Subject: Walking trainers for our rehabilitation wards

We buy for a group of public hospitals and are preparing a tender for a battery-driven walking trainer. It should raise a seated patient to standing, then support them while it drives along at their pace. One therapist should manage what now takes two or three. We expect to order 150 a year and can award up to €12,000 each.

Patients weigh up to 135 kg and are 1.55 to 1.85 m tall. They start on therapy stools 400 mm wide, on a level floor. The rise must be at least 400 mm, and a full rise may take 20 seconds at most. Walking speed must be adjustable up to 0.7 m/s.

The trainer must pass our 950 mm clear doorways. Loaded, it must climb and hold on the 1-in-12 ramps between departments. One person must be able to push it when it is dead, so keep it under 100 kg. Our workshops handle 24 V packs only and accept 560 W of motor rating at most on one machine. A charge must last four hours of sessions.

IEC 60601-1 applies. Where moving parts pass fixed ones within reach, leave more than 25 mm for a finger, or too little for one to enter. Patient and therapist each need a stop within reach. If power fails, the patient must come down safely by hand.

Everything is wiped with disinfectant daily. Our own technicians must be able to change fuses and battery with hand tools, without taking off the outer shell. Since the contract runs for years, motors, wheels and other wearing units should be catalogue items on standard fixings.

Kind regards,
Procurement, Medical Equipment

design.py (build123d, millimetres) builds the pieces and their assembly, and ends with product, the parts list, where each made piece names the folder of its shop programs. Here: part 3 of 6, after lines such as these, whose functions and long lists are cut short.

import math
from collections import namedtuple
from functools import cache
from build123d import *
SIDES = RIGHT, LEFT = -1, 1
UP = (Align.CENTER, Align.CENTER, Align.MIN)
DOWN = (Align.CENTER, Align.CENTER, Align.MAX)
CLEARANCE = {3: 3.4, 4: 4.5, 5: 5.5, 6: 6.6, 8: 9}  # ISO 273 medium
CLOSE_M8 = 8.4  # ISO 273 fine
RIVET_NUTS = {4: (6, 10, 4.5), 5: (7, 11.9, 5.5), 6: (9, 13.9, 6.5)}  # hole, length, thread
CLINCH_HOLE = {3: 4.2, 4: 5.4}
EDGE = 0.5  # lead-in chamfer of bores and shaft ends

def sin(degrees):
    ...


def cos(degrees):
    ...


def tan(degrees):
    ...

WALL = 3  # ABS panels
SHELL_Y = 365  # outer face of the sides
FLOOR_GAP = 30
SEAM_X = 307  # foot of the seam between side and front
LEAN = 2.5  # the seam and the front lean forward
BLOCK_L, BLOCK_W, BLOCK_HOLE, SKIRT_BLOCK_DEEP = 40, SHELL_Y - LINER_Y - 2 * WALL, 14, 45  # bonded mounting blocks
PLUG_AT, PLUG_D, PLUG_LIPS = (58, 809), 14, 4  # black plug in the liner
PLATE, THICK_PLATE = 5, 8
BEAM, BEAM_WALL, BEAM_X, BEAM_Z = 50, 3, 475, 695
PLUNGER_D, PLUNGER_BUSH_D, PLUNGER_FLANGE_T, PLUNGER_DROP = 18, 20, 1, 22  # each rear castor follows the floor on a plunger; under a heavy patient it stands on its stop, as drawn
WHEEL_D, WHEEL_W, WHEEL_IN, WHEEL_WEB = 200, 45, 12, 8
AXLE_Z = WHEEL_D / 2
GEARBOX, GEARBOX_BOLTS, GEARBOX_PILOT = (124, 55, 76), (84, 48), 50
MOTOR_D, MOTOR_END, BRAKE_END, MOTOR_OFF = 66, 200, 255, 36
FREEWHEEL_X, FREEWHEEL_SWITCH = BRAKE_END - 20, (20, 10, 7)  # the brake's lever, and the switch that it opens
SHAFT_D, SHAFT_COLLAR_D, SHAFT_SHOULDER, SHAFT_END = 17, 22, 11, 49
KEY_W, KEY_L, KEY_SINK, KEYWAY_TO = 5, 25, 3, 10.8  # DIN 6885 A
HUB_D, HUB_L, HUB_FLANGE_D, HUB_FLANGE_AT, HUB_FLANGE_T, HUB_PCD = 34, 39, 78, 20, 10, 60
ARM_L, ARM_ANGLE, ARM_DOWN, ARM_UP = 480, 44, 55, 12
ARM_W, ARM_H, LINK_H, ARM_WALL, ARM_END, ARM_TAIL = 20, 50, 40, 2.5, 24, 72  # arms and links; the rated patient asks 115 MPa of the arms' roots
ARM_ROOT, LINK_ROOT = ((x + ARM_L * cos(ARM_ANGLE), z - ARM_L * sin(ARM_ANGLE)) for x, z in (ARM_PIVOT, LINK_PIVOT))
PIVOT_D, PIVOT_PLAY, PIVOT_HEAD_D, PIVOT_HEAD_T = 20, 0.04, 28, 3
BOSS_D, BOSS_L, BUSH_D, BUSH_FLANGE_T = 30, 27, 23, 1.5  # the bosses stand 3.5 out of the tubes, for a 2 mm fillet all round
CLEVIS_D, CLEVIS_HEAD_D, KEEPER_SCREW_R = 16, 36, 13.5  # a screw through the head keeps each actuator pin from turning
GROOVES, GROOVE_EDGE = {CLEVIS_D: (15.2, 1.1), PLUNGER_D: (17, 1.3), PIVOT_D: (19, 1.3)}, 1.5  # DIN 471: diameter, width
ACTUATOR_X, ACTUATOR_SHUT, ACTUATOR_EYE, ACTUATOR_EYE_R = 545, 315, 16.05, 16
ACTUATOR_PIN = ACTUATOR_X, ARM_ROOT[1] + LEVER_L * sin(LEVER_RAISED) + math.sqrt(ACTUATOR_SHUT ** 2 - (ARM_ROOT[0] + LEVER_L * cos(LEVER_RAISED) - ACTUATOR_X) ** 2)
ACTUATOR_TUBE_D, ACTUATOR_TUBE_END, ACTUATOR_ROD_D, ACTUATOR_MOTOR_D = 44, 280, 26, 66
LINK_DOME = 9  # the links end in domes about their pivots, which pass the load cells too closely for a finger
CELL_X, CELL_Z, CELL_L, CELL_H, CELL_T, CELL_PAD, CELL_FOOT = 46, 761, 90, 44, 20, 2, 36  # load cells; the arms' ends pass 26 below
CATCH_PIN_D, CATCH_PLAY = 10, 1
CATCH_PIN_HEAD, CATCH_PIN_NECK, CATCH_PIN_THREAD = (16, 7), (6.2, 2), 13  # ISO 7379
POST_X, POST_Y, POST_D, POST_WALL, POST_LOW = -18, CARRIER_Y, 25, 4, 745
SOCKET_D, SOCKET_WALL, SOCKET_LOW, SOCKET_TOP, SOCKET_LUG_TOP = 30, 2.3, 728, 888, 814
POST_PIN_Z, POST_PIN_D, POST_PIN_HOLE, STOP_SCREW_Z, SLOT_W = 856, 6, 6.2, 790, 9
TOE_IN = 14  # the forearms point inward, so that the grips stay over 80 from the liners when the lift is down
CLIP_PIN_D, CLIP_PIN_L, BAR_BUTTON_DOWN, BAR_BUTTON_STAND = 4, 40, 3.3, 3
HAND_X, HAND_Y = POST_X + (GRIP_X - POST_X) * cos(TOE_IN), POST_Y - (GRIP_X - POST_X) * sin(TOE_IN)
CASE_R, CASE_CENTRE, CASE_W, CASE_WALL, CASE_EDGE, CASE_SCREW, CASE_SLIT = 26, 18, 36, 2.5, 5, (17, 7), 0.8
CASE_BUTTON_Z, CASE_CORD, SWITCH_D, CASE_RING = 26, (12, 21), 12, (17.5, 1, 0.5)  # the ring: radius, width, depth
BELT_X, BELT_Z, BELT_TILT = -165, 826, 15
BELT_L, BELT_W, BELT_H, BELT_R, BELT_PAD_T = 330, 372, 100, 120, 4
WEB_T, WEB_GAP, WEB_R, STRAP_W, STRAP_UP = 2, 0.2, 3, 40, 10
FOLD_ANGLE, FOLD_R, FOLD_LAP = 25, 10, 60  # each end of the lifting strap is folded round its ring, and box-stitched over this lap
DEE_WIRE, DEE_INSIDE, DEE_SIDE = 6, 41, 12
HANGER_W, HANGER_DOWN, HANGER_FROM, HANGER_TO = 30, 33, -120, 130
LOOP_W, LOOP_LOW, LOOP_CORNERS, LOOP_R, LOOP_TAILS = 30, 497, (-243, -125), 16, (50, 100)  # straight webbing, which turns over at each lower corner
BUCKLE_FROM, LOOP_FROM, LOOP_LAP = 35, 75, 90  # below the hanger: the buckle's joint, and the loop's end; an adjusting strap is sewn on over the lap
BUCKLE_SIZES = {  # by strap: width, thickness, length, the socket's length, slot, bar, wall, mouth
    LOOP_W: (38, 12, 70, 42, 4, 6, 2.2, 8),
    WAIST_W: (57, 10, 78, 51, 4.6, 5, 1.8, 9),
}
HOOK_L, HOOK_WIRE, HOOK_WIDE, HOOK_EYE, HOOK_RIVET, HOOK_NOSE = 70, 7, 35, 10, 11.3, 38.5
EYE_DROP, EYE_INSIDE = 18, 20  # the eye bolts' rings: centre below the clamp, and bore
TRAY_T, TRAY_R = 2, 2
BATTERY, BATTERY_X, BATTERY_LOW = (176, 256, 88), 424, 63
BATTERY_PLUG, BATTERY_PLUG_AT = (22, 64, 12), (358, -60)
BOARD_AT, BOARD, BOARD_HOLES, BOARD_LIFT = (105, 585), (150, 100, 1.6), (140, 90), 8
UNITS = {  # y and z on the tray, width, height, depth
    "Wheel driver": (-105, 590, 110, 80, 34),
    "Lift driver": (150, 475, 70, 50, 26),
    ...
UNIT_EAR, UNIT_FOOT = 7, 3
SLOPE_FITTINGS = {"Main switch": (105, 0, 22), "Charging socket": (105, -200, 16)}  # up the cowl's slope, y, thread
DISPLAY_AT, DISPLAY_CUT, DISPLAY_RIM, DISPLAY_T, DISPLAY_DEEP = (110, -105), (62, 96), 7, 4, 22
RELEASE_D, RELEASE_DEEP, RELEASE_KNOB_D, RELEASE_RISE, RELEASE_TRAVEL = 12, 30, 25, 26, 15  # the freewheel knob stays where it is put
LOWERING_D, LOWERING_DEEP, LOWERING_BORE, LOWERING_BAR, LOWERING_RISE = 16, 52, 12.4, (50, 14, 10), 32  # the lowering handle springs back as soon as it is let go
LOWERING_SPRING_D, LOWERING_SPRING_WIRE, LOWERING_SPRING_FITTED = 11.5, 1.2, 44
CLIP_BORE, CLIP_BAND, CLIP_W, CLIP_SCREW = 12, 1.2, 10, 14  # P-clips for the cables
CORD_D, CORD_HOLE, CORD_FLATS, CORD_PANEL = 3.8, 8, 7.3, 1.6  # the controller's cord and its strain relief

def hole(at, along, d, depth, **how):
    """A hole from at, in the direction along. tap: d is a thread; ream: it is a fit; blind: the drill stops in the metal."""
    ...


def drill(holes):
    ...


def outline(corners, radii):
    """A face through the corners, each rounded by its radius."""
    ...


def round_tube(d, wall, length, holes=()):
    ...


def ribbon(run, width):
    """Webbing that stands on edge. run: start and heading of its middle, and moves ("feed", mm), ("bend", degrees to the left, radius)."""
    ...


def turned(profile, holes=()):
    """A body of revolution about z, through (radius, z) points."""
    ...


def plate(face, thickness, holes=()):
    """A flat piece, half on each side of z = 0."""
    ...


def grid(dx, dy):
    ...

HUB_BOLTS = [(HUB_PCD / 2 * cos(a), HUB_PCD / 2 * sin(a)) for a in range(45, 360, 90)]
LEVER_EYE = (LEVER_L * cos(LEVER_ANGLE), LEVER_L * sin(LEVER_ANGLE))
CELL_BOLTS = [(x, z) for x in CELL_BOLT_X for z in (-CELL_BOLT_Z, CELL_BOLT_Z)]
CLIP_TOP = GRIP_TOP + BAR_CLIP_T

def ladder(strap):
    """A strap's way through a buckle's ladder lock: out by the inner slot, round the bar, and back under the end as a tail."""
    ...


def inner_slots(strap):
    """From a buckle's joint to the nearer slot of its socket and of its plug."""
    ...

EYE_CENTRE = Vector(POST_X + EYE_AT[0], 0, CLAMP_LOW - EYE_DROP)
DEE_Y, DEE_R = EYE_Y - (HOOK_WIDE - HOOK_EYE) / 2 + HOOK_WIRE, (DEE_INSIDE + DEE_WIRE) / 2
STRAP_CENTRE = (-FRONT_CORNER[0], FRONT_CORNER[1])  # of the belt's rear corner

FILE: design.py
def dee_reach():
    """How far along the belt the centre of a ring's bow lies, when ring and hook hang taut from the eye bolt."""
    x, z = EYE_CENTRE.X - BELT_X, EYE_CENTRE.Z - BELT_Z
    chain = EYE_INSIDE / 2 + HOOK_L - 2 * HOOK_WIRE + DEE_INSIDE / 2 - 0.3
    return x * cos(BELT_TILT) + z * sin(BELT_TILT) - math.sqrt(chain ** 2 - (z * cos(BELT_TILT) - x * sin(BELT_TILT) - STRAP_UP) ** 2)


def strap_run():
    """From the right ring round the back of the belt to the left ring."""
    r, fold = BELT_R + WEB_T / 2, (DEE_WIRE + WEB_T) / 2 + 0.1
    span = Vector(dee_reach() - DEE_SIDE, DEE_Y) - Vector(STRAP_CENTRE)
    free = math.sqrt(span.length ** 2 - (r + fold) ** 2)
    flare = math.degrees(math.atan2(span.Y, span.X) - math.atan2(r + fold, free))
    slant = (fold * (1 + cos(FOLD_ANGLE)) - FOLD_R * (1 - cos(FOLD_ANGLE)) - WEB_T - WEB_GAP) / sin(FOLD_ANGLE)
    half = [("bend", flare - 90, r), ("feed", free), ("bend", 180 + FOLD_ANGLE, fold), ("feed", slant), ("bend", -FOLD_ANGLE, FOLD_R), ("feed", FOLD_LAP)]
    way, out = Vector(cos(flare), -sin(flare)), Vector(-sin(flare), -cos(flare))
    start = Vector(STRAP_CENTRE[0], -STRAP_CENTRE[1]) + out * (r + WEB_T + WEB_GAP) + way * (free - (fold + FOLD_R) * sin(FOLD_ANGLE) - slant * cos(FOLD_ANGLE) - FOLD_LAP)
    return (start.X, start.Y), (way.X, way.Y), [*half[::-1], ("feed", 2 * STRAP_CENTRE[1]), *half]


@cache
def make_lifting_strap():
    """Sewn round the back of the belt; its two ends run forward, and are folded back round the rings."""
    return ribbon(strap_run(), STRAP_W)


def on_belt(along, up):
    """x and z of a point of the tilted belt."""
    return BELT_X + along * cos(BELT_TILT) - up * sin(BELT_TILT), BELT_Z + along * sin(BELT_TILT) + up * cos(BELT_TILT)


@cache
def make_loop_hanger():
    with BuildSketch() as face:
        RectangleRounded(HANGER_TO - HANGER_FROM, HANGER_W, 4)
    return plate(face.sketch, WEB_T)


BUCKLE_TOPS = [on_belt(u, -HANGER_DOWN) for u in (HANGER_FROM + LOOP_W * 0.7, HANGER_TO - LOOP_W * 0.7)]
BUCKLE_WAYS = [Vector(x - top[0], LOOP_LOW - top[1]).normalized() for x, top in zip(LOOP_CORNERS, BUCKLE_TOPS)]
LOOP_ENDS = [Vector(top) + way * LOOP_FROM for top, way in zip(BUCKLE_TOPS, BUCKLE_WAYS)]
LOOP_POINTS = [LOOP_ENDS[0], *(Vector(x, LOOP_LOW) for x in LOOP_CORNERS), LOOP_ENDS[1]]
LOOP_LEGS = [b - a for a, b in zip(LOOP_POINTS, LOOP_POINTS[1:])]
LOOP_SLANTS = [a.get_angle(b) / 2 for a, b in zip(LOOP_LEGS, LOOP_LEGS[1:])]  # of each fold to the yarn


@cache
def make_thigh_loop():
    """One straight length of webbing. At each lower corner it rolls over by half a turn, so its yarns run unbroken from end to end."""
    ways, normal = [leg.normalized() for leg in LOOP_LEGS], Vector(0, 0, 1)
    cuts = [(LOOP_POINTS[0], normal.cross(ways[0]) * LOOP_W / 2)]  # where each straight starts and ends, and half the way across it
    with BuildPart() as loop:
        for corner, before, after, slant, up in zip(LOOP_POINTS[1:], ways, ways[1:], LOOP_SLANTS, (1, -1)):
            axis, lead, advance = (before + after).normalized(), math.pi * LOOP_R / 2 / sin(slant), math.pi * LOOP_R / tan(slant)
            roll = Plane(corner - before * lead + normal * LOOP_R, x_dir=normal * -up, z_dir=axis)
            with BuildSketch(Plane(roll.origin + roll.x_dir * LOOP_R, x_dir=axis, z_dir=roll.y_dir)):
                Rectangle(LOOP_W / sin(slant), WEB_T)
            sweep(path=roll.from_local_coords(Edge.make_helix(2 * advance, advance, LOOP_R, lefthand=up > 0)), is_frenet=True)
            cuts += [(corner - before * lead, axis * LOOP_W / 2 / sin(slant)), (corner + after * lead, axis * -LOOP_W / 2 / sin(slant))]
        cuts.append((LOOP_POINTS[-1], normal.cross(ways[-1]) * LOOP_W / 2))
        for (a, across_a), (b, across_b), level in zip(cuts[::2], cuts[1::2], (0, 2 * LOOP_R, 0)):
            with BuildSketch(Plane.XY.offset(level)):
                Polygon(a - across_a, b - across_b, b + across_b, a + across_a, align=None)
            extrude(amount=WEB_T / 2, both=True)
    return loop.part


def loop_run(tail):
    """From the thigh loop up through a buckle, and down outside as a tail to pull on."""
    return (-LOOP_LAP, 0), (1, 0), [("feed", LOOP_LAP + LOOP_FROM - BUCKLE_FROM - inner_slots(LOOP_W)[1] - WEB_R), *ladder(LOOP_W), ("feed", tail)]


@cache
def make_rear_loop_strap():
    return ribbon(loop_run(LOOP_TAILS[0]), LOOP_W)


@cache
def make_front_loop_strap():
    return ribbon(loop_run(LOOP_TAILS[1]), LOOP_W)


# ================================================================ catalogue parts
STEM_CASTOR_D = 75  # wheel diameter
STEM_CASTOR_W = 25  # tread width
STEM_CASTOR_H = 100  # height from the floor to the head's top
STEM_CASTOR_OFF = 25  # axle's distance from the swivel axis
STEM_CASTOR_HEAD = 44  # swivel head diameter
STEM_CASTOR_CUP = 5  # height of the head's fixed cup
STEM_CASTOR_T = 3  # sheet thickness of the fork
STEM_CASTOR_KING = 12  # diameter of the king pin
STEM_CASTOR_STEM = 12  # stem diameter
STEM_CASTOR_STEML = 25  # stem length above the head
STEM_CASTOR_HUB = 29  # room between the fork's legs, the hub's length
STEM_CASTOR_AXLE = 8  # axle diameter


@cache
def make_stem_castor_head():
    with BuildPart() as head:
        Cylinder(STEM_CASTOR_HEAD / 2, STEM_CASTOR_CUP, align=DOWN)
        fillet(head.edges().sort_by(Axis.Z)[-1], STEM_CASTOR_CUP * 0.5)
        Cylinder(STEM_CASTOR_KING / 2, STEM_CASTOR_CUP + STEM_CASTOR_T + 2.4, align=DOWN)
        with Locations((0, 0, -STEM_CASTOR_CUP - STEM_CASTOR_T - 0.4)):
            Cylinder(STEM_CASTOR_KING / 2 + 2.5, 2, align=DOWN)  # the king pin's riveted end, under the fork
        Cylinder(STEM_CASTOR_STEM / 2, STEM_CASTOR_STEML, align=UP)
        chamfer(head.edges().sort_by(Axis.Z)[-1], 1)
    return head.part


@cache
def make_stem_castor_fork():
    top = -STEM_CASTOR_CUP - 0.2
    axle = STEM_CASTOR_D / 2 - STEM_CASTOR_H
    with BuildPart() as fork:
        with BuildSketch(Plane.XY.offset(top)):
            Circle(STEM_CASTOR_HEAD / 2)
            Rectangle(STEM_CASTOR_HEAD * 0.7, STEM_CASTOR_HUB + 2 * STEM_CASTOR_T)
        extrude(amount=-STEM_CASTOR_T)
        for s in (-1, 1):  # the legs trail back to the axle
            with BuildSketch(Plane.XZ.offset(s * (STEM_CASTOR_HUB + STEM_CASTOR_T) / 2)):
                with Locations((0, top - STEM_CASTOR_T / 2)):
                    Rectangle(STEM_CASTOR_HEAD * 0.7, STEM_CASTOR_T)
                with Locations((STEM_CASTOR_OFF, axle)):
                    Circle(STEM_CASTOR_AXLE * 1.3)
                make_hull()
            extrude(amount=STEM_CASTOR_T / 2, both=True)
        with Locations(Location((STEM_CASTOR_OFF, 0, axle), (90, 0, 0))):
            Cylinder(STEM_CASTOR_AXLE / 2, STEM_CASTOR_HUB + 2 * STEM_CASTOR_T)
            Cylinder(STEM_CASTOR_AXLE * 0.85, STEM_CASTOR_HUB + 2 * STEM_CASTOR_T + STEM_CASTOR_AXLE * 0.8)  # axle heads
            Cylinder(STEM_CASTOR_AXLE * 0.85, STEM_CASTOR_HUB, mode=Mode.SUBTRACT)
            Cylinder(STEM_CASTOR_AXLE / 2, STEM_CASTOR_HUB)
        Cylinder(STEM_CASTOR_KING / 2 + 0.1, 2 * (STEM_CASTOR_CUP + STEM_CASTOR_T + 0.2), mode=Mode.SUBTRACT)
    return fork.part


@cache
def make_stem_castor_wheel():
    with BuildPart() as wheel:
        with Locations(Location((STEM_CASTOR_OFF, 0, STEM_CASTOR_D / 2 - STEM_CASTOR_H), (90, 0, 0))):
            Cylinder(STEM_CASTOR_D / 2, STEM_CASTOR_W)
            fillet(wheel.edges().filter_by(GeomType.CIRCLE), STEM_CASTOR_W * 0.2)
            Cylinder(STEM_CASTOR_D * 0.37, STEM_CASTOR_W, mode=Mode.SUBTRACT)
            Cylinder(STEM_CASTOR_D * 0.37, STEM_CASTOR_W * 0.5)  # the wheel's web, set in from the tread
            Cylinder(STEM_CASTOR_AXLE * 1.15, STEM_CASTOR_HUB - 0.4)
            Cylinder(STEM_CASTOR_AXLE / 2 + 0.1, STEM_CASTOR_HUB, mode=Mode.SUBTRACT)
    return wheel.part


BUSH_SIZES = {  # by shaft: housing bore, length with the flange, the flange's diameter and thickness
    PLUNGER_D: (PLUNGER_BUSH_D, 12, 26, PLUNGER_FLANGE_T),
    PIVOT_D: (BUSH_D, 11.5, 30, BUSH_FLANGE_T),
}
BUSH_LEAD = 0.6  # length of the 20 degree lead-in outside


@cache
def make_flanged_bush(shaft):
    outer, length, flange, wall = BUSH_SIZES[shaft]
    with BuildPart() as bush:
        with Locations((0, 0, wall - length)):
            Cylinder(outer / 2, length, align=UP)
        chamfer(bush.edges().filter_by(GeomType.CIRCLE).sort_by(Axis.Z)[0], BUSH_LEAD, BUSH_LEAD * tan(20), reference=bush.faces().filter_by(GeomType.CYLINDER)[0])
        Cylinder(flange / 2, wall, align=UP)
        Cylinder(shaft / 2, 3 * length, mode=Mode.SUBTRACT)
        fillet(bush.edges().filter_by(GeomType.CIRCLE).group_by(Axis.Z)[-1].sort_by(SortBy.RADIUS)[0], 0.9 * wall)  # the bend
        with Locations((0, -flange / 2, 0)):
            Box(0.1 + 0.008 * outer, flange, 3 * length, mode=Mode.SUBTRACT)  # the joint
    return bush.part


CIRCLIP_SIZES = {  # by shaft: thickness, the lugs' height, the ring's width opposite the gap, plier holes, a lug's width, the gap
    CLEVIS_D: (1, 3.7, 2.2, 1.7, 3.4, 3.3),
    PLUNGER_D: (1.2, 3.9, 2.4, 2, 4, 3.6),
    PIVOT_D: (1.2, 4, 2.6, 2, 4, 3.6),
}


@cache
def make_external_circlip_ring(shaft):
    thick, lug, back, plier, wide, gap = CIRCLIP_SIZES[shaft]
    inner = GROOVES[shaft][0] / 2  # it sits on the groove's floor
    across = gap / 2 + wide / 2  # from the middle to a plier hole
    with BuildPart() as ring:
        with BuildSketch() as flat:
            with Locations((0, 0.2 * back)):
                Circle(inner + 0.8 * back)  # off centre: the ring thins towards its lugs
            with Locations((-across, -0.6 * inner), (across, -0.6 * inner)):
                Rectangle(wide, inner + lug, align=(Align.CENTER, Align.MAX))
            Circle(inner + lug, mode=Mode.INTERSECT)
            Circle(inner, mode=Mode.SUBTRACT)
            Rectangle(gap, inner + 2 * lug, align=(Align.CENTER, Align.MAX), mode=Mode.SUBTRACT)
            fillet(flat.vertices(), 0.15 * back)
            down = math.sqrt((inner + lug - plier) ** 2 - across**2)
            with Locations((-across, -down), (across, -down)):
                Circle(plier / 2, mode=Mode.SUBTRACT)  # for the pliers
        extrude(amount=thick)
    return ring.part


SNAP_BUTTON_D = 6  # button diameter
SNAP_BUTTON_N = 2  # buttons: 1, or 2 opposite each other
SNAP_BUTTON_STAND = 3.5  # button's top above the inner tube, and its travel to release; squeezed together, both pass the tube's bore
SNAP_BUTTON_W = 8  # width of the spring
SNAP_BUTTON_T = 0.5  # thickness of the spring
SNAP_BUTTON_LONG = 38  # length along the tube


@cache
def make_snap_button_clip(tube, wall, stand=SNAP_BUTTON_STAND, square=False):
    bore = tube - 2 * wall
    seat = (bore if square else math.sqrt(bore ** 2 - SNAP_BUTTON_W ** 2)) / 2 - 0.05  # the leaf's edges bear on the bore
    z = seat - SNAP_BUTTON_T / 2
    flat = SNAP_BUTTON_D / 2 + 2
    back = flat + SNAP_BUTTON_T / 2 - SNAP_BUTTON_LONG
    with BuildPart() as clip:
        with BuildSketch(Plane.XZ):
            with BuildLine():
                FilletPolyline((flat, z), (-flat, z), (back, 2.4), (back, -2.4), (-flat, -z), (flat, -z), radius=1.8)
            trace(line_width=SNAP_BUTTON_T)
        extrude(amount=SNAP_BUTTON_W / 2, both=True)
        fillet(clip.faces().sort_by(Axis.X)[-2:].edges().filter_by(Axis.Z), 0.3 * SNAP_BUTTON_W)
    with BuildPart() as button:
        with Locations((0, 0, seat)):
            Cylinder(SNAP_BUTTON_D / 2, tube / 2 + stand - seat, align=UP)
        fillet(button.faces().sort_by(Axis.Z)[-1].edges(), 0.4 * SNAP_BUTTON_D)
        with Locations((0, 0, seat)):
            Cylinder(0.3 * SNAP_BUTTON_D, SNAP_BUTTON_T + 0.7, align=DOWN)  # its rivet through the leaf
    with BuildPart() as whole:
        add(clip.part)
        with Locations(*[Location((0, 0, 0), (180 * i, 0, 0)) for i in range(SNAP_BUTTON_N)]):
            add(button.part)
    return whole.part


# Emergency stops: thread; collar, head and fixing ring, each across and high; the head's top above the panel and its travel;
# the thickest panel; depth behind the panel's front; one contact block's width and length; a terminal screw's head, or none for solder tags.
Stop = namedtuple("Stop", "d collar collar_h head head_h nut nut_h rise travel panel deep block_w block_l screw")
DECK_STOP = Stop(22, 29.5, 11, 40, 19, 29, 6, 39, 5, 5, 47, 10, 38, 5.5)
GRIP_STOP = Stop(16, 20, 5, 30, 14, 20, 4, 27, 4, 3.5, 28, 8.8, 17.8, 0)
STOP_TAG = (2.8, 0.5, 4)


def stop_neck(stop):
    return stop.panel + stop.nut_h + 2


@cache
def make_emergency_stop_body(stop):
    with BuildPart() as body:
        Cylinder(stop.collar / 2, stop.collar_h, align=UP)
        fillet(body.edges().group_by(Axis.Z)[-1], 1.2)
        Cylinder(stop.d / 2, stop_neck(stop), align=DOWN)
        with Locations((0, 0, stop.collar_h)):
            Cylinder(0.41 * stop.d + 0.15, 2 * stop.travel + 2, mode=Mode.SUBTRACT)  # the head's stem slides here
    return body.part


@cache
def make_emergency_stop_head(stop):
    with BuildPart() as head:
        with Locations((0, 0, stop.rise - stop.head_h / 2)):
            Cylinder(stop.head / 2, stop.head_h)
        fillet(head.edges().group_by(Axis.Z)[-1], 0.5 * stop.head_h)
        fillet(head.edges().group_by(Axis.Z)[0], 1.5)
        with Locations((0, 0, stop.collar_h - 0.8)):
            Cylinder(0.41 * stop.d, stop.rise - stop.collar_h - 2, align=UP)
    return head.part


@cache
def make_emergency_stop_nut(stop):
    with BuildPart() as nut:
        Cylinder(stop.nut / 2, stop.nut_h, align=DOWN)
        with PolarLocations(stop.nut / 2, 12):
            Cylinder(0.05 * stop.nut, stop.nut_h, align=DOWN, mode=Mode.SUBTRACT)
        Cylinder(stop.d / 2, stop.nut_h, align=DOWN, mode=Mode.SUBTRACT)
    return nut.part


@cache
def make_emergency_stop_contacts(stop):
    top = -stop_neck(stop)
    with BuildPart() as contacts:
        with Locations((0, 0, top - 3)):
            Box(stop.collar, stop.collar, 6)  # coupling on the body's end
        fillet(contacts.edges().filter_by(Axis.Z), 2)
        with Locations((0, 0, top - 6)), GridLocations(stop.block_w, 0, 2, 1):
            Box(stop.block_w - 0.3, stop.block_l, stop.deep + top - 6, align=DOWN)
        if stop.screw:
            with GridLocations(stop.block_w, stop.block_l, 2, 2), Locations((0, 0, 8 - stop.deep)):
                Box(4.5, 12, 4.5, mode=Mode.SUBTRACT)  # the wire goes in at the block's end
        with GridLocations(stop.block_w, stop.block_l - 10, 2, 2), Locations((0, 0, -stop.deep)):
            if stop.screw:
                Cylinder(stop.screw / 2 + 0.5, 6, mode=Mode.SUBTRACT)
                with Locations((0, 0, 2.2)):
                    Cylinder(stop.screw / 2, 2.4)  # terminal screw, sunk
                with Locations((0, 0, 1)):
                    Box(stop.screw, 1, 1.6, mode=Mode.SUBTRACT)
            else:
                Box(*STOP_TAG, align=DOWN)
    return contacts.part


@cache
def make_buckle_socket(strap, slots):
    """One slot takes a sewn loop; two make a ladder lock."""
    w, h, length, socket_l, slot, bar, wall, mouth = BUCKLE_SIZES[strap]
    deep = socket_l - 1.6 * bar - slot  # the pocket for the prongs
    socket_l += (slots - 1) * (bar + slot)
    with BuildPart() as socket:
        with BuildSketch():
            with Locations((-socket_l / 2, 0)):
                RectangleRounded(socket_l, w, 0.1 * w)
            for side in (-1, 1):  # bays where fingers reach the prongs
                with Locations((-mouth - 0.45 * (deep - mouth), side * w * 0.62)):
                    Ellipse(0.42 * (deep - mouth), 0.27 * w, mode=Mode.SUBTRACT)
        extrude(amount=h)
        with BuildSketch(Plane.XZ):  # side view: thinner towards the strap
            Polygon((0, 0), (0, h), (-deep * 0.7, h), (-socket_l, 0.72 * h), (-socket_l, 0.28 * h), (-deep * 0.7, 0), align=None)
        extrude(amount=w, both=True, mode=Mode.INTERSECT)
        fillet(socket.faces().sort_by(Axis.Z)[-1].edges() + socket.faces().sort_by(Axis.Z)[0].edges(), 0.06 * h)
        with Locations((-deep / 2, 0, h / 2)):
            Box(deep, 0.84 * w, h - 2 * wall, mode=Mode.SUBTRACT)
        with Locations((-mouth - 0.43 * (deep - mouth), 0, h / 2)):  # the windows at the sides
            Box(0.86 * (deep - mouth), w + 1, h - 2 * wall, mode=Mode.SUBTRACT)
        with Locations(*[(bar + slot / 2 + k * (bar + slot) - socket_l, 0) for k in range(slots)]):
            Box(slot, strap + 1, 3 * h, mode=Mode.SUBTRACT)
    return socket.part


@cache
def make_buckle_plug(strap):
    w, h, length, socket_l, slot, bar, wall, mouth = BUCKLE_SIZES[strap]
    tip, base = socket_l - 1.6 * bar - slot - 1, length - socket_l
    arm, thick = 0.42 * w - 0.2, 0.09 * w
    with BuildPart() as plug:
        with BuildSketch(Plane.XY.offset(wall + 0.2)):
            for side in (-1, 1):  # prongs, each with a shoulder behind the socket's mouth
                with BuildLine():
                    Polyline((1, side * (arm - thick)), (1, side * arm), (-mouth - 0.2, side * arm), (-mouth - 0.2, side * w / 2))
                    Spline((-mouth - 0.2, side * w / 2), (-0.5 * (mouth + tip), side * 0.47 * w), (-tip, side * 0.24 * w))
                    Polyline((-tip, side * 0.24 * w), (-tip, side * 0.17 * w), (-0.5 * (mouth + tip), side * (arm - thick)), (1, side * (arm - thick)))
                make_face()
            with Locations((1 - tip * 0.42, 0)):
                Rectangle(tip * 0.84, 0.12 * w)  # the guide between them
        extrude(amount=h - 2 * wall - 0.4)
        with BuildSketch(Plane.XZ):  # side view of the half that stays outside
            Polygon((0.1, 0), (0.1, h), (0.2 * base, h), (base, 0.7 * h), (base, 0.3 * h), (0.2 * base, 0), align=None)
        extrude(amount=w / 2, both=True)
        fillet(plug.edges().group_by(Axis.X)[-1].filter_by(Axis.Z), 0.1 * w)
        with Locations(*[(base - bar - slot / 2 - k * (bar + slot), 0) for k in (0, 1)]):
            Box(slot, strap + 1, 3 * h, mode=Mode.SUBTRACT)
    return plug.part


EYE_BOLT_D = 8  # thread, major diameter
EYE_BOLT_PITCH = 1.25  # thread pitch
EYE_BOLT_L = 35  # thread length below the collar

EYE_BOLT_COLLAR = 20  # collar diameter
EYE_BOLT_E = 6  # collar height
EYE_BOLT_OUTER = 36  # ring, outer diameter
EYE_BOLT_INNER = EYE_INSIDE  # ring, inner diameter
EYE_BOLT_H = EYE_DROP + EYE_BOLT_OUTER / 2  # from the seat to the ring's top


@cache
def make_eye_bolt_bolt():
    wire = (EYE_BOLT_OUTER - EYE_BOLT_INNER) / 2
    middle = EYE_BOLT_H - EYE_BOLT_OUTER / 2
    with BuildPart() as bolt:
        Cylinder(EYE_BOLT_D / 2, EYE_BOLT_L, align=DOWN)
        chamfer(bolt.faces().sort_by(Axis.Z)[0].edges(), EYE_BOLT_PITCH * 0.6)
        # the collar rises as a cone into the ring
        Cylinder(EYE_BOLT_COLLAR / 2, 0.45 * EYE_BOLT_E, align=UP)
        with Locations((0, 0, 0.45 * EYE_BOLT_E)):
            Cone(0.49 * EYE_BOLT_COLLAR, 0.28 * wire, 0.55 * EYE_BOLT_E, align=UP)
        with Locations(Location((0, 0, middle), (90, 0, 0))):
            Torus(EYE_BOLT_OUTER / 2 - wire / 2, wire / 2)
    return bolt.part


CORD_BUSH_HEAD = 11  # head, largest width
CORD_BUSH_HEAD_T = 4.8  # head stands out from the panel
CORD_BUSH_LENGTH = 12  # length in all


@cache
def make_cord_bush():
    tail, corner = CORD_BUSH_LENGTH - CORD_BUSH_HEAD_T, CORD_D / 2 - 0.01
    with BuildPart() as bushing:
        Cylinder(CORD_HOLE / 2 - 0.1, CORD_PANEL + 0.1, align=(Align.CENTER, Align.CENTER, Align.MAX))
        with Locations((0, 0, -tail)):
            Cone(CORD_HOLE / 2 - 0.9, CORD_HOLE / 2 + 0.5, tail - CORD_PANEL - 0.1, align=(Align.CENTER, Align.CENTER, Align.MIN))  # snaps behind the panel
        Box(2 * CORD_HOLE, CORD_FLATS - 0.2, 2 * CORD_BUSH_LENGTH, mode=Mode.INTERSECT)
        with BuildSketch():
            Circle(CORD_BUSH_HEAD / 2)
            Rectangle(CORD_BUSH_HEAD, CORD_FLATS + 2.4, mode=Mode.INTERSECT)
        extrude(amount=CORD_BUSH_HEAD_T)
        fillet(bushing.faces().sort_by(Axis.Z)[-1].edges(), 0.8)
        with BuildSketch(Plane.XY.offset(-tail)):
            RectangleRounded(CORD_D, CORD_D, corner)
        extrude(amount=CORD_BUSH_LENGTH, mode=Mode.SUBTRACT)
        for y, z in ((0.5, -tail), (-0.5, -0.35 * tail), (0.5, 0.4 * CORD_BUSH_HEAD_T)):
            with BuildSketch(Plane.XY.offset(z)):
                with Locations((0, y)):
                    RectangleRounded(CORD_D, CORD_D, corner)
            extrude(amount=0.4 * tail, mode=Mode.SUBTRACT)  # what stays between are the ridges that bend and grip the cord
        with Locations((0, 0, -tail)):
            Box(2 * CORD_HOLE, 0.3, tail, align=(Align.CENTER, Align.CENTER, Align.MIN), mode=Mode.SUBTRACT)  # split between the halves
        with Locations((0, 0, 0)):
            Box(CORD_BUSH_HEAD, 0.3, CORD_BUSH_HEAD_T, align=(Align.MAX, Align.CENTER, Align.MIN), mode=Mode.SUBTRACT)  # the other side of the head is the hinge
    return bushing.part


CLIP_BEND = 1  # inner radius of the upper leg's bend
CLIP_HOLE = 4.4  # screw hole
CLIP_END = 19.0  # from the cable's axis to the legs' end


@cache
def make_cable_clip():
    r, b = CLIP_BORE / 2 + CLIP_BAND / 2, CLIP_BEND + CLIP_BAND / 2  # to the middle of the band: the loop, the upper leg's bend
    zl, zu = r + CLIP_BAND / 2, 1.5 * CLIP_BAND + 0.2
    fall = math.asin((zl - zu - b) / (r + b))
    xb = (r + b) * math.cos(fall)
    deg = math.degrees(fall)
    with BuildPart() as band:
        with BuildLine(Plane.XZ) as path:
            Line((CLIP_END, CLIP_BAND / 2), (0, CLIP_BAND / 2))
            CenterArc((0, zl), r, -90, -270 - deg)
            CenterArc((xb, zu + b), b, 180 - deg, 90 + deg)
            Line((xb, zu), (CLIP_END, zu))
        with BuildSketch(Plane(origin=(CLIP_END, 0, CLIP_BAND / 2), x_dir=(0, 1, 0), z_dir=(-1, 0, 0))):
            Rectangle(CLIP_W, CLIP_BAND)
        sweep(path=path.line)
        with Locations((CLIP_SCREW, 0)):
            Cylinder(CLIP_HOLE / 2, 10, mode=Mode.SUBTRACT)
        fillet(band.edges().filter_by(Axis.Z).group_by(Axis.X)[-1], 0.4 * CLIP_W)  # the legs' rounded ends
    return band.part


# ================================================================ bought units and standard parts
BUTTON_HEADS = {4: (7.6, 2.2, 2.5), 5: (9.5, 2.75, 3), 6: (10.5, 3.3, 4), 8: (14, 4.4, 5)}  # ISO 7380: across, high, key
CAP_HEADS = {5: (8.5, 5, 4), 6: (10, 6, 5), 8: (13, 8, 6)}  # ISO 4762


def screw(d, length, head, key, key_depth):
    with BuildPart(mode=Mode.PRIVATE) as part:
        add(turned([(0, -length), (d / 2 - 0.5, -length), (d / 2, 0.5 - length), (d / 2, 0), *head, (0, head[-1][1])]))
        with BuildSketch(Plane.XY.offset(head[-1][1])):
            RegularPolygon(key / 2, 6, major_radius=False)
        extrude(amount=-key_depth, mode=Mode.SUBTRACT)
    return part.part


@cache
def make_button_screw(d, length):
    across, high, key = BUTTON_HEADS[d]
    return screw(d, length, [(across / 2, 0), (across / 2, 0.15 * high), (0.43 * across, 0.55 * high), (0.62 * key, high)], key, 0.6 * high)


@cache
def make_cap_screw(d, length):
    across, high, key = CAP_HEADS[d]
    return screw(d, length, [(across / 2, 0), (across / 2, 0.9 * high), (0.45 * across, high)], key, 0.55 * high)


@cache
def make_pan_screw(d, length):
    return screw(d, length, [(0.94 * d, 0), (0.94 * d, 0.4 * d), (0.55 * d, 0.8 * d)], 0.7 * d, 0.4 * d)


@cache
def make_countersunk_screw(d, length):
    """ISO 10642; the length takes in the head."""
    with BuildPart() as part:
        add(turned([(0, -length), (d / 2 - 0.4, -length), (d / 2, 0.4 - length), (d / 2, -0.62 * d), (1.12 * d, 0), (0, 0)]))
        with BuildSketch():
            RegularPolygon(0.31 * d, 6, major_radius=False)
        extrude(amount=-0.44 * d, mode=Mode.SUBTRACT)
    return part.part


@cache
def make_set_screw(d, length):
    with BuildPart() as part:
        add(turned([(0, -length), (0.39 * d, -length), (d / 2, 0.12 * d - length), (d / 2, 0), (0, 0)]))
        with BuildSketch():
            RegularPolygon(d / 4, 6, major_radius=False)
        extrude(amount=-0.39 * length, mode=Mode.SUBTRACT)
    return part.part


@cache
def make_catch_pin():
    """A shoulder screw; its shoulder bears at z = 0."""
    r, (head, head_h), (neck, neck_l), shoulder = CATCH_PIN_D / 2, CATCH_PIN_HEAD, CATCH_PIN_NECK, THICK_PLATE + 2 * CATCH_PLAY
    with BuildPart() as pin:
        add(turned([(0, -CATCH_PIN_THREAD), (4 - EDGE, -CATCH_PIN_THREAD), (4, EDGE - CATCH_PIN_THREAD), (4, -neck_l), (neck / 2, -neck_l), (neck / 2, 0), (r, 0), (r, shoulder),
                    (head / 2, shoulder), (head / 2, shoulder + head_h - EDGE), (head / 2 - EDGE, shoulder + head_h), (0, shoulder + head_h)]))
        with BuildSketch(Plane.XY.offset(shoulder + head_h)):
            RegularPolygon(r / 2, 6, major_radius=False)
        extrude(amount=-0.6 * head_h, mode=Mode.SUBTRACT)
    return pin.part


@cache
def make_spring_pin():
    with BuildPart() as pin:
        Cylinder(CLIP_PIN_D / 2, CLIP_PIN_L)
        chamfer(pin.edges().filter_by(GeomType.CIRCLE), 0.4)
        Cylinder(0.3 * CLIP_PIN_D, CLIP_PIN_L, mode=Mode.SUBTRACT)
        Box(0.12 * CLIP_PIN_D, CLIP_PIN_D, CLIP_PIN_L, align=(Align.CENTER, Align.MAX, Align.CENTER), mode=Mode.SUBTRACT)
    return pin.part


@cache
def make_wood_screw():
    return turned([(0, -12), (2, -7.2), (2, -2), (4, 0), (0, 0)])


@cache
def make_washer(bore, across, thick):
    return round_tube(across, (across - bore) / 2, thick)


@cache
def make_lock_nut():
    with BuildPart() as nut:
        with BuildSketch():
            RegularPolygon(6.5, 6, major_radius=False)
        extrude(amount=6.8)
        with Locations((0, 0, 6.8)):
            Cone(6.1, 5.2, 2.4, align=UP)
        Cylinder(4, 9.2, align=UP, mode=Mode.SUBTRACT)
    return nut.part


@cache
def make_rivet_nut(d):
    seat, length, threaded = RIVET_NUTS[d]
    r, neck = seat / 2, 0.58 * d
    return turned([(d / 2, -length), (r - 0.4, -length), (r, 0.4 - length), (r, -EDGE), (r + EDGE, 0), (neck, 0), (neck, threaded - length), (d / 2, threaded - length)])


@cache
def make_clinch_nut():
    shank = CLINCH_HOLE[4] / 2
    return turned([(2, -0.9), (shank, -0.9), (shank, 0), (3.95, 0), (3.95, 2), (2, 2)])


@cache
def make_insert():
    return turned([(2.5, -8), (3, -8), (3, 0), (2.5, 0)])


@cache
def make_board_standoff():
    return round_tube(CLINCH_HOLE[3], (CLINCH_HOLE[3] - 3) / 2, TRAY_T + BOARD_LIFT)


RIB_H, RIB_W, RIB_GRIP, PLUG_SKIN = 1.2, 0.9, 0.02, 1.6  # the ribs are drawn as the tube squeezes them


def ribbed_plug(w, h, wall, deep, head):
    """For a tube w by h; a round one has no h."""
    ribs = [(wall - RIB_GRIP, 0.5 - z, RIB_W, Mode.ADD) for z in range(3, deep + 1, 3)]
    with BuildPart(mode=Mode.PRIVATE) as plug:
        for inset, z, high, mode in [(0, 0, head, Mode.ADD), (wall + RIB_H, -deep, deep, Mode.ADD), *ribs, (wall + RIB_H + PLUG_SKIN, -deep, deep, Mode.SUBTRACT)]:
            with BuildSketch(Plane.XY.offset(z)):
                if h:
                    RectangleRounded(w - 2 * inset, h - 2 * inset, max(2 * wall - inset, 0.5))
                else:
                    Circle(w / 2 - inset)
            extrude(amount=high, mode=mode)
        fillet(plug.edges().group_by(Axis.Z)[-1], 0.6 * head)
    return plug.part


@cache
def make_round_plug(d, wall, deep=12):
    return ribbed_plug(d, None, wall, deep, 2.5)


@cache
def make_box_plug(w, h, wall):
    return ribbed_plug(w, h, wall, 8, 2)


@cache
def make_domed_plug(w, h, wall):
    with BuildPart() as plug:
        with BuildSketch():
            RectangleRounded(w, h, 2 * wall)
        extrude(amount=2 * LINK_DOME)
        with Locations((0, 0, -ARM_END)):
            Cylinder(ARM_END + LINK_DOME, 2 * w, rotation=(0, 90, 0), mode=Mode.INTERSECT)
        fillet(plug.faces().sort_by(Axis.Z)[-1].edges(), 2 * EDGE)
        add(make_box_plug(w, h, wall))
    return plug.part


BARB = 0.4


@cache
def make_liner_plug(d):
    r, shank = d / 2, (d - PLUG_LIPS) / 2
    with BuildPart() as plug:
        add(turned([(0, 0), (shank - 1, 0), (shank - 1, -8), (shank - 0.5, -8), (shank + BARB, -WALL), (shank - 0.05, -WALL), (shank - 0.05, 0), (r, 0), (r, 1.2), (r - 1.5, 2.5), (0, 2.5)]))
        with Locations((0, 0, -0.5)), PolarLocations(0, 2, angular_range=180):  # four sprung fingers
            Box(d, d / 10, 8, align=DOWN, mode=Mode.SUBTRACT)
    return plug.part


GEARBOX_TAP, SHAFT_INSIDE, SHAFT_TAP = 14, 30, 18
KEY_AT = (SHAFT_SHOULDER + SHAFT_END) / 2
BRAKE_D, YOKE = MOTOR_D + 4, (10, 6, MOTOR_D + 14)


@cache
def make_gearmotor_case():
    """Gearbox, motor, and brake with encoder and a cable-worked freewheel lever. The output runs along y from the mounting face."""
    with BuildPart() as case:
        Box(*GEARBOX, align=(Align.CENTER, Align.MAX, Align.CENTER))
        fillet(case.edges().filter_by(Axis.Y), 8)
        with BuildSketch(Plane.XZ):
            Circle(GEARBOX_PILOT / 2)
        extrude(amount=-PLATE + 1)
        with BuildSketch(Plane.YZ.offset(GEARBOX[0] / 2)):
            with Locations((-MOTOR_OFF, 0)):
                Circle(MOTOR_D / 2)
        extrude(amount=MOTOR_END - GEARBOX[0] / 2)
        with BuildSketch(Plane.YZ.offset(MOTOR_END)):
            with Locations((-MOTOR_OFF, 0)):
                Circle(BRAKE_D / 2)
        extrude(amount=BRAKE_END - MOTOR_END)
        fillet(case.edges().group_by(Axis.X)[-1], 6)
        with Locations((FREEWHEEL_X, -MOTOR_OFF, 0)):
            Box(*YOKE)  # of the freewheel lever
        drill([hole((x, 0, z), (0, -1, 0), 8, GEARBOX_TAP) for x, z in grid(*GEARBOX_BOLTS)])
        drill([hole((0, PLATE, 0), (0, -1, 0), SHAFT_COLLAR_D + 0.1, SHAFT_INSIDE + PLATE + 0.2), hole((0, -10, 0), (0, -1, 0), 40.2, 12.2)])
    return case.part


SWITCH_NOSE_D, SWITCH_NOSE_L = 3, 2


@cache
def make_freewheel_switch():
    """Sits on the brake, whose axis is x. The lever's yoke holds it closed for as long as the brake can act."""
    length, wide, high = FREEWHEEL_SWITCH
    nose = FREEWHEEL_X - YOKE[0] / 2
    with BuildPart() as switch:
        with Locations((nose - SWITCH_NOSE_L, 0, BRAKE_D / 2 + high)):
            Box(length, wide, high + 1, align=(Align.MAX, Align.CENTER, Align.MAX))
        with BuildSketch(Plane.YZ.offset(nose)), Locations((0, (BRAKE_D + high) / 2)):
            Circle(SWITCH_NOSE_D / 2)
        extrude(amount=-SWITCH_NOSE_L)
        with BuildSketch(Plane.YZ):
            Circle(BRAKE_D / 2)
        extrude(amount=BRAKE_END, mode=Mode.SUBTRACT)
    return switch.part


@cache
def make_gearmotor_shaft():
    collar = SHAFT_COLLAR_D / 2
    with BuildPart() as shaft:
        add(turned([(0, -SHAFT_INSIDE), (collar, -SHAFT_INSIDE), (collar, -22.1), (20, -22.1), (20, -10.1), (collar, -10.1), (collar, SHAFT_SHOULDER), (SHAFT_D / 2, SHAFT_SHOULDER),
                    (SHAFT_D / 2, SHAFT_END - EDGE), (SHAFT_D / 2 - EDGE, SHAFT_END), (0, SHAFT_END)], [hole((0, 0, SHAFT_END), (0, 0, -1), 6, SHAFT_TAP)]))
        with BuildSketch(Plane.YZ.offset(SHAFT_D / 2 - KEY_SINK)):
            with Locations((0, KEY_AT)):
                SlotOverall(KEY_L, KEY_W, rotation=90)
        extrude(amount=KEY_W, mode=Mode.SUBTRACT)
    return shaft.part


@cache
def make_shaft_key():
    with BuildPart() as key:
        with BuildSketch(Plane.YZ.offset(SHAFT_D / 2 - KEY_SINK)):
            with Locations((0, KEY_AT)):
                SlotOverall(KEY_L, KEY_W, rotation=90)
        extrude(amount=KEY_W)
    return key.part


WHEEL_RIM_R, WHEEL_SEAT = 76, SHAFT_SHOULDER + HUB_FLANGE_AT + HUB_FLANGE_T


@cache
def make_wheel_centre():
    a, b, rim = WHEEL_IN, WHEEL_IN + WHEEL_W, WHEEL_RIM_R
    profile = [(HUB_D / 2 + 0.05, WHEEL_SEAT), (rim - 5, WHEEL_SEAT), (rim - 4, a), (rim, a), (rim, b), (rim - 4, b), (rim - 5, WHEEL_SEAT + WHEEL_WEB), (HUB_D / 2 + 0.05, WHEEL_SEAT + WHEEL_WEB)]
    return turned(profile, [hole((x, y, WHEEL_SEAT), (0, 0, 1), CLEARANCE[6], WHEEL_WEB) for x, y in HUB_BOLTS])


@cache
def make_wheel_tyre():
    with BuildPart() as tyre:
        with BuildSketch(Plane.XZ):
            add(outline([(WHEEL_RIM_R, WHEEL_IN), (AXLE_Z, WHEEL_IN), (AXLE_Z, WHEEL_IN + WHEEL_W), (WHEEL_RIM_R, WHEEL_IN + WHEEL_W)], (0, 14, 14, 0)))
        revolve(axis=Axis.Z)
    return tyre.part


ACTUATOR_MOTOR_AT, ACTUATOR_MOTOR_END, ACTUATOR_BOX, ACTUATOR_NECK, ACTUATOR_ROD_FROM = (-14, 85), 150, (80, 72, 100), 38, 50


@cache
def make_actuator_housing():
    """Rear eye at the origin, worm gearbox, motor square to it, and the guide tube along z."""
    with BuildPart() as housing:
        with Locations((ACTUATOR_MOTOR_AT[0] / 2, 0, ACTUATOR_NECK)):
            Box(*ACTUATOR_BOX, align=UP)
        fillet(housing.edges(), 12)
        with BuildSketch(Plane.XZ):
            Circle(ACTUATOR_EYE_R)
            Rectangle(2 * ACTUATOR_EYE_R, ACTUATOR_NECK, align=(Align.CENTER, Align.MIN))
        extrude(amount=ACTUATOR_ROD_D / 2, both=True)
        with BuildSketch(Plane.XZ.offset(-ACTUATOR_TUBE_D / 2)):
            with Locations(ACTUATOR_MOTOR_AT):
                Circle(ACTUATOR_MOTOR_D / 2)
        extrude(amount=ACTUATOR_TUBE_D / 2 - ACTUATOR_MOTOR_END)
        fillet(housing.edges().group_by(Axis.Y)[-1], 8)
        with Locations((0, 0, ACTUATOR_NECK + ACTUATOR_BOX[2])):
            Cylinder(ACTUATOR_TUBE_D / 2, ACTUATOR_TUBE_END - ACTUATOR_NECK - ACTUATOR_BOX[2], align=UP)
        drill([hole((0, -ACTUATOR_ROD_D, 0), (0, 1, 0), ACTUATOR_EYE, 2 * ACTUATOR_ROD_D), hole((0, 0, ACTUATOR_ROD_FROM), (0, 0, 1), ACTUATOR_ROD_D + 0.2, ACTUATOR_SHUT)])
    return housing.part


@cache
def make_actuator_rod():
    """The front eye is at the origin."""
    r, length = ACTUATOR_ROD_D / 2, ACTUATOR_SHUT - ACTUATOR_ROD_FROM
    return turned([(0, -length), (r, -length), (r, ACTUATOR_EYE_R - 2), (r - 2, ACTUATOR_EYE_R), (0, ACTUATOR_EYE_R)], [hole((0, -r, 0), (0, 1, 0), ACTUATOR_EYE, 2 * r)])


@cache
def make_load_cell():
    """A beam along x; both its feet face -y."""
    with BuildPart() as cell:
        Box(CELL_L, CELL_T, CELL_H)
        with Locations(*((s * (CELL_L - CELL_FOOT) / 2, -(CELL_T + CELL_PAD) / 2, 0) for s in SIDES)):
            Box(CELL_FOOT, CELL_PAD, CELL_H)
        with BuildSketch(Plane.XZ):
            SlotOverall(CELL_H * 0.55, CELL_L - 2 * CELL_FOOT - 4, rotation=90)
        extrude(amount=CELL_T, both=True, mode=Mode.SUBTRACT)
        drill([hole((s * x, -CELL_T, z), (0, 1, 0), CLOSE_M8, 2 * CELL_T) for s in SIDES for x, z in CELL_BOLTS])
    return cell.part


@cache
def make_post_pin():
    r, length = POST_PIN_D / 2, SOCKET_D + 8
    return turned([(0, -length), (r - 1, -length), (r, 1 - length), (r, 0), (r + 3.5, 0), (r + 3.5, 3), (r + 2, 4.5), (0, 4.5)])


@cache
def make_battery():
    with BuildPart() as battery:
        Box(*BATTERY, align=UP)
        fillet(battery.edges(), 5)
        with Locations((BATTERY_PLUG_AT[0] - BATTERY_X, BATTERY_PLUG_AT[1], BATTERY[2])):
            Box(*BATTERY_PLUG, align=UP)  # keyed power plug
    return battery.part


@cache
def make_unit(name):
    """An electrical unit on a foot with two ears; its terminals run along its lower and upper edge."""
    _, _, w, h, deep = UNITS[name]
    with BuildPart() as unit:
        Box(w + 4 * UNIT_EAR, h, UNIT_FOOT, align=UP)
        fillet(unit.edges().filter_by(Axis.Z), 3)
        Box(w, h, deep * 0.6, align=UP)
        Box(w, h * 0.6, deep, align=UP)
        if "driver" in name:  # cooling fins
            with Locations((0, 0, deep)), GridLocations(w / 9, 0, 8, 1):
                Box(w / 16, h, deep * 0.4, align=DOWN, mode=Mode.SUBTRACT)
        drill([hole((s * (w / 2 + UNIT_EAR), 0, 0), (0, 0, 1), CLEARANCE[4], UNIT_FOOT) for s in SIDES])
    return unit.part


SWITCH_DEEP, SOCKET_DEEP, SOCKET_HIGH = 40, 14, 10


@cache
def make_main_switch():
    with BuildPart() as switch:
        add(turned([(0, -SWITCH_DEEP), (10, -SWITCH_DEEP), (10, -12), (11, -12), (11, 0), (17, 0), (17, 4), (12, 8), (0, 8)]))
        Box(30, 8, 20, align=UP)
    return switch.part


@cache
def make_panel_socket():
    return turned([(0, -SOCKET_DEEP), (8, -SOCKET_DEEP), (8, 0), (9.5, 0), (9.5, 2.5), (8, 2.5), (8, SOCKET_HIGH), (6.6, SOCKET_HIGH), (6.6, 2), (0, 2)])


@cache
def make_socket_cap():
    r, low, top = SLOPE_FITTINGS["Charging socket"][2] / 2, 3, SOCKET_HIGH
    return turned([(r - 0.1, low), (r + 1.5, low), (r + 1.5, top + 1), (r + 0.5, top + 2), (0, top + 2), (0, top), (r - 0.1, top)])


RELEASE_STEM, RELEASE_FLANGE = 6, 4


@cache
def make_release_barrel():
    r, bore, floor = RELEASE_D / 2, RELEASE_STEM / 2 + 0.1, -RELEASE_TRAVEL - 6
    return turned([(0, -RELEASE_DEEP), (r - 1, -RELEASE_DEEP), (r - 1, -12), (r, -12), (r, 0), (r + 3, 0), (r + 3, RELEASE_FLANGE), (bore, RELEASE_FLANGE), (bore, floor), (0, floor)])


@cache
def make_release_knob():
    r, stem, low, top = RELEASE_KNOB_D / 2, RELEASE_STEM / 2, -RELEASE_TRAVEL - 5.8, RELEASE_RISE
    return turned([(0, low), (stem, low), (stem, RELEASE_FLANGE + 0.2), (r / 2, RELEASE_FLANGE + 0.2), (r / 2, top - 10), (r, top - 6), (r, top - 2), (r - 2, top), (0, top)])


LOWERING_PISTON = -LOWERING_SPRING_FITTED - RELEASE_FLANGE  # its lower face


@cache
def make_lowering_barrel():
    r, bore, neck, floor = LOWERING_D / 2, LOWERING_BORE / 2, RELEASE_STEM / 2 + 0.1, LOWERING_PISTON - 0.2
    return turned([(0, -LOWERING_DEEP), (r - EDGE, -LOWERING_DEEP), (r - EDGE, -12), (r, -12), (r, 0), (r + 3, 0), (r + 3, RELEASE_FLANGE), (neck, RELEASE_FLANGE), (neck, 0), (bore, 0), (bore, floor), (0, floor)])


@cache
def make_lowering_handle():
    """A bar on a stem. The spring bears on the stem's piston, and draws the bar down on the barrel."""
    stem, piston, (length, wide, high) = RELEASE_STEM / 2, LOWERING_BORE / 2 - 0.1, LOWERING_BAR
    with BuildPart() as handle:
        with Locations((0, 0, LOWERING_RISE)):
            Box(length, wide, high, align=DOWN)
        fillet(handle.edges(), high / 3)
        add(turned([(0, LOWERING_PISTON), (piston, LOWERING_PISTON), (piston, -LOWERING_SPRING_FITTED), (stem, -LOWERING_SPRING_FITTED), (stem, RELEASE_FLANGE), (high / 2, RELEASE_FLANGE),
                    (high / 2, LOWERING_RISE - high / 2), (0, LOWERING_RISE - high / 2)]))
    return handle.part


@cache
def make_lowering_spring():
    return round_tube(LOWERING_SPRING_D, LOWERING_SPRING_WIRE, LOWERING_SPRING_FITTED)


@cache
def make_display():
    """A touch panel; two sprung catches hold it behind the cowl."""
    high, wide = DISPLAY_CUT
    with BuildPart() as display:
        Box(high + 2 * DISPLAY_RIM, wide + 2 * DISPLAY_RIM, DISPLAY_T, align=UP)
        fillet(display.edges().filter_by(Axis.Z), DISPLAY_T)
        with Locations((0, 0, DISPLAY_T)):
            Box(high - DISPLAY_RIM, wide - DISPLAY_RIM, 0.5, align=DOWN, mode=Mode.SUBTRACT)
        Box(high - 0.4, wide - 0.4, WALL - 0.5, align=DOWN)
        Box(high - 6, wide - 0.4, DISPLAY_DEEP, align=DOWN)
        with BuildSketch(Plane.XZ):
            r, low = high / 2, -DISPLAY_DEEP
            Polygon((r - 3, low), (r - 0.6, low), (r + 1.5 * BARB, -WALL), (r - 0.8, -WALL), (r - 1.8, low + 2), (r - 3, low + 2), align=None)
            mirror(about=Plane.YZ)
        extrude(amount=wide / 8, both=True)
    return display.part


@cache
def make_panel_nut(d):
    with BuildPart() as nut:
        with BuildSketch():
            RegularPolygon(d / 2 + 2, 6, major_radius=False)
            Circle(d / 2, mode=Mode.SUBTRACT)
        extrude(amount=-4)
    return nut.part


SWITCH_BODY = 12


@cache
def make_case_switch(high):
    """Two sprung catches hold it behind the case's wall."""
    r, wall = SWITCH_D / 2, CASE_WALL
    with BuildPart() as switch:
        add(turned([(0, -SWITCH_BODY), (r - 1.8, -SWITCH_BODY), (r - 1.8, -wall), (r - 0.05, -wall + 0.5), (r - 0.05, 0), (r + 1, 0), (r + 1, 1), (r - 1, 1.5), (r - 2, high), (0, high)]))
        with BuildSketch(Plane.XZ):
            Polygon((r - 2, -SWITCH_BODY + 1), (r - 0.4, -SWITCH_BODY + 1), (r + BARB, -wall), (r - 0.7, -wall), (r - 1.2, -SWITCH_BODY + 2.5), (r - 2, -SWITCH_BODY + 2.5), align=None)
            mirror(about=Plane.YZ)
        extrude(amount=1.5, both=True)
    return switch.part


@cache
def make_strap_ring():
    """A welded D-ring; the centre of its bow is the origin."""
    with BuildPart() as ring:
        with BuildLine():
            CenterArc((0, 0), DEE_R, -90, 180)
            FilletPolyline((0, DEE_R), (-DEE_SIDE, DEE_R), (-DEE_SIDE, -DEE_R), (0, -DEE_R), radius=DEE_WIRE / 2 + 0.5)
        with BuildSketch(Plane((0, -DEE_R, 0), z_dir=(1, 0, 0))):
            Circle(DEE_WIRE / 2)
        sweep()
    return ring.part


@cache
def make_snap_hook():
    small, big = (HOOK_EYE + HOOK_WIRE) / 2, (HOOK_WIDE - HOOK_WIRE) / 2  # radii of the two ends, to the wire's middle
    high = HOOK_L - 1.5 * HOOK_WIRE - big
    turn = 180 + 2 * math.degrees(math.atan2(big - small, high - HOOK_EYE / 2))
    with BuildPart() as hook:
        with BuildLine(Plane.XZ):  # from the gate's tip over the wide end, down the back and round to the rivet
            Line((small, HOOK_NOSE), (small, high))
            top = CenterArc((small - big, high), big, 0, turn)
            end = CenterArc((0, HOOK_EYE / 2), small, turn, 360 - turn)
            Line(top @ 1, end @ 0)
            Line(end @ 1, (small, HOOK_RIVET + HOOK_WIRE / 2))
        with BuildSketch(Plane((small, 0, HOOK_RIVET + HOOK_WIRE / 2))):
            Circle(HOOK_WIRE / 2)
        sweep()
        with Locations(*[(small, s * HOOK_WIRE * 0.68, z) for s in (-1, 1) for z in (HOOK_RIVET + HOOK_WIRE * 0.25, HOOK_NOSE - HOOK_WIRE * 0.1)]):
            Box(2 * HOOK_WIRE, HOOK_WIRE, 2 * HOOK_WIRE, mode=Mode.SUBTRACT)  # both ends are flattened, to go into the gate's forks
        with Locations((small - 0.83 * HOOK_WIRE, 0, HOOK_NOSE + 0.45 * HOOK_WIRE)):
            Box(2 * HOOK_WIRE, HOOK_WIRE, 0.44 * HOOK_WIRE, mode=Mode.SUBTRACT)  # the notch that holds the gate's pin under load
        with Locations(Location((small, 0, HOOK_RIVET), (90, 0, 0))):
            Cylinder(0.175 * HOOK_WIRE + 0.05, HOOK_WIRE, mode=Mode.SUBTRACT)
    return hook.part


@cache
def make_hook_gate():
    with BuildPart() as gate:
        with Locations(((HOOK_EYE + HOOK_WIRE) / 2, 0, HOOK_RIVET)):
            with Locations((0, 0, -HOOK_WIRE / 2)):
                Cylinder(HOOK_WIRE / 2, HOOK_NOSE - HOOK_RIVET + 1.34 * HOOK_WIRE, align=(Align.CENTER, Align.CENTER, Align.MIN))
            Box(2 * HOOK_WIRE, 0.4 * HOOK_WIRE, 1.56 * HOOK_WIRE, mode=Mode.SUBTRACT)  # fork round the rivet
            with Locations((0, 0, HOOK_NOSE - HOOK_RIVET - 0.15 * HOOK_WIRE)):
                Box(2 * HOOK_WIRE, 0.4 * HOOK_WIRE, 2 * HOOK_WIRE, align=(Align.CENTER, Align.CENTER, Align.MIN), mode=Mode.SUBTRACT)  # fork round the hook's end
            with Locations(Location((0, 0, 0), (90, 0, 0))):
                Cylinder(0.175 * HOOK_WIRE, HOOK_WIRE)  # rivet
            with Locations(Location((0, 0, HOOK_NOSE - HOOK_RIVET + 0.45 * HOOK_WIRE), (90, 0, 0))):
                Cylinder(0.15 * HOOK_WIRE, HOOK_WIRE * 0.95)  # pin that hooks into the notch
    return gate.part


# ================================================================ where each copy stands; the right side comes first
def aim(at, z, x=None):
    return Location(Plane(at, x_dir=x, z_dir=z))


def upright(x, y, z):
    """For plates that are drawn in x and z."""
    return Location((x, y, z), (90, 0, 0))


def outward(x, y, z, side, way=1):
    return aim((x, side * y, z), (0, side * way, 0), (1, 0, 0))


def flipped(side):
    return Rot(90 - 90 * side, 0, 0)


def turned_round(side):
    return Rot(0, 0, 90 - 90 * side)


def forearm(side):
    """The frame of a forearm tube and all that it carries."""
    return Location((POST_X, side * POST_Y, 0), (0, 0, -side * TOE_IN)) * Pos(-POST_X, 0, 0)


def both(place):
    places = [place(s) for s in SIDES]
    return [p for some in places for p in some] if isinstance(places[0], list) else places


def point(place, x=0, y=0, z=0):
    return list((place * Pos(x, y, z)).position)


SHELL = Location((SEAM_X, 0, FLOOR_GAP), (0, LEAN, 0))
ARM, LINK = (Location((x, 0, z), (0, ARM_ANGLE, 0)) for x, z in (ARM_ROOT, LINK_ROOT))
BELT = Location((BELT_X, 0, BELT_Z), (0, -BELT_TILT, 0))
PANEL = aim((BEAM_X - BEAM / 2, 0, 0), (-1, 0, 0), (0, -1, 0))
CASE = Pos(HAND_X, -HAND_Y, CLIP_TOP)
STOP_CASE = Pos(HAND_X, HAND_Y, CLIP_TOP) * Rot(0, 0, 180)
CRANK = Vector(point(ARM, LEVER_EYE[0], 0, LEVER_EYE[1]))
ACTUATOR_WAY = CRANK - Vector(ACTUATOR_PIN[0], 0, ACTUATOR_PIN[1])
ACTUATOR, ACTUATOR_ROD = (aim(at, ACTUATOR_WAY, Vector(0, 1, 0).cross(ACTUATOR_WAY)) for at in (CRANK - ACTUATOR_WAY, CRANK))
CROSSWISE = Rot(0, 0, 90)
DOWNWARD = Rot(180, 0, 0)
BRACKET_Y = SHELL_Y - WALL - SKIRT_BLOCK_DEEP - PLATE / 2
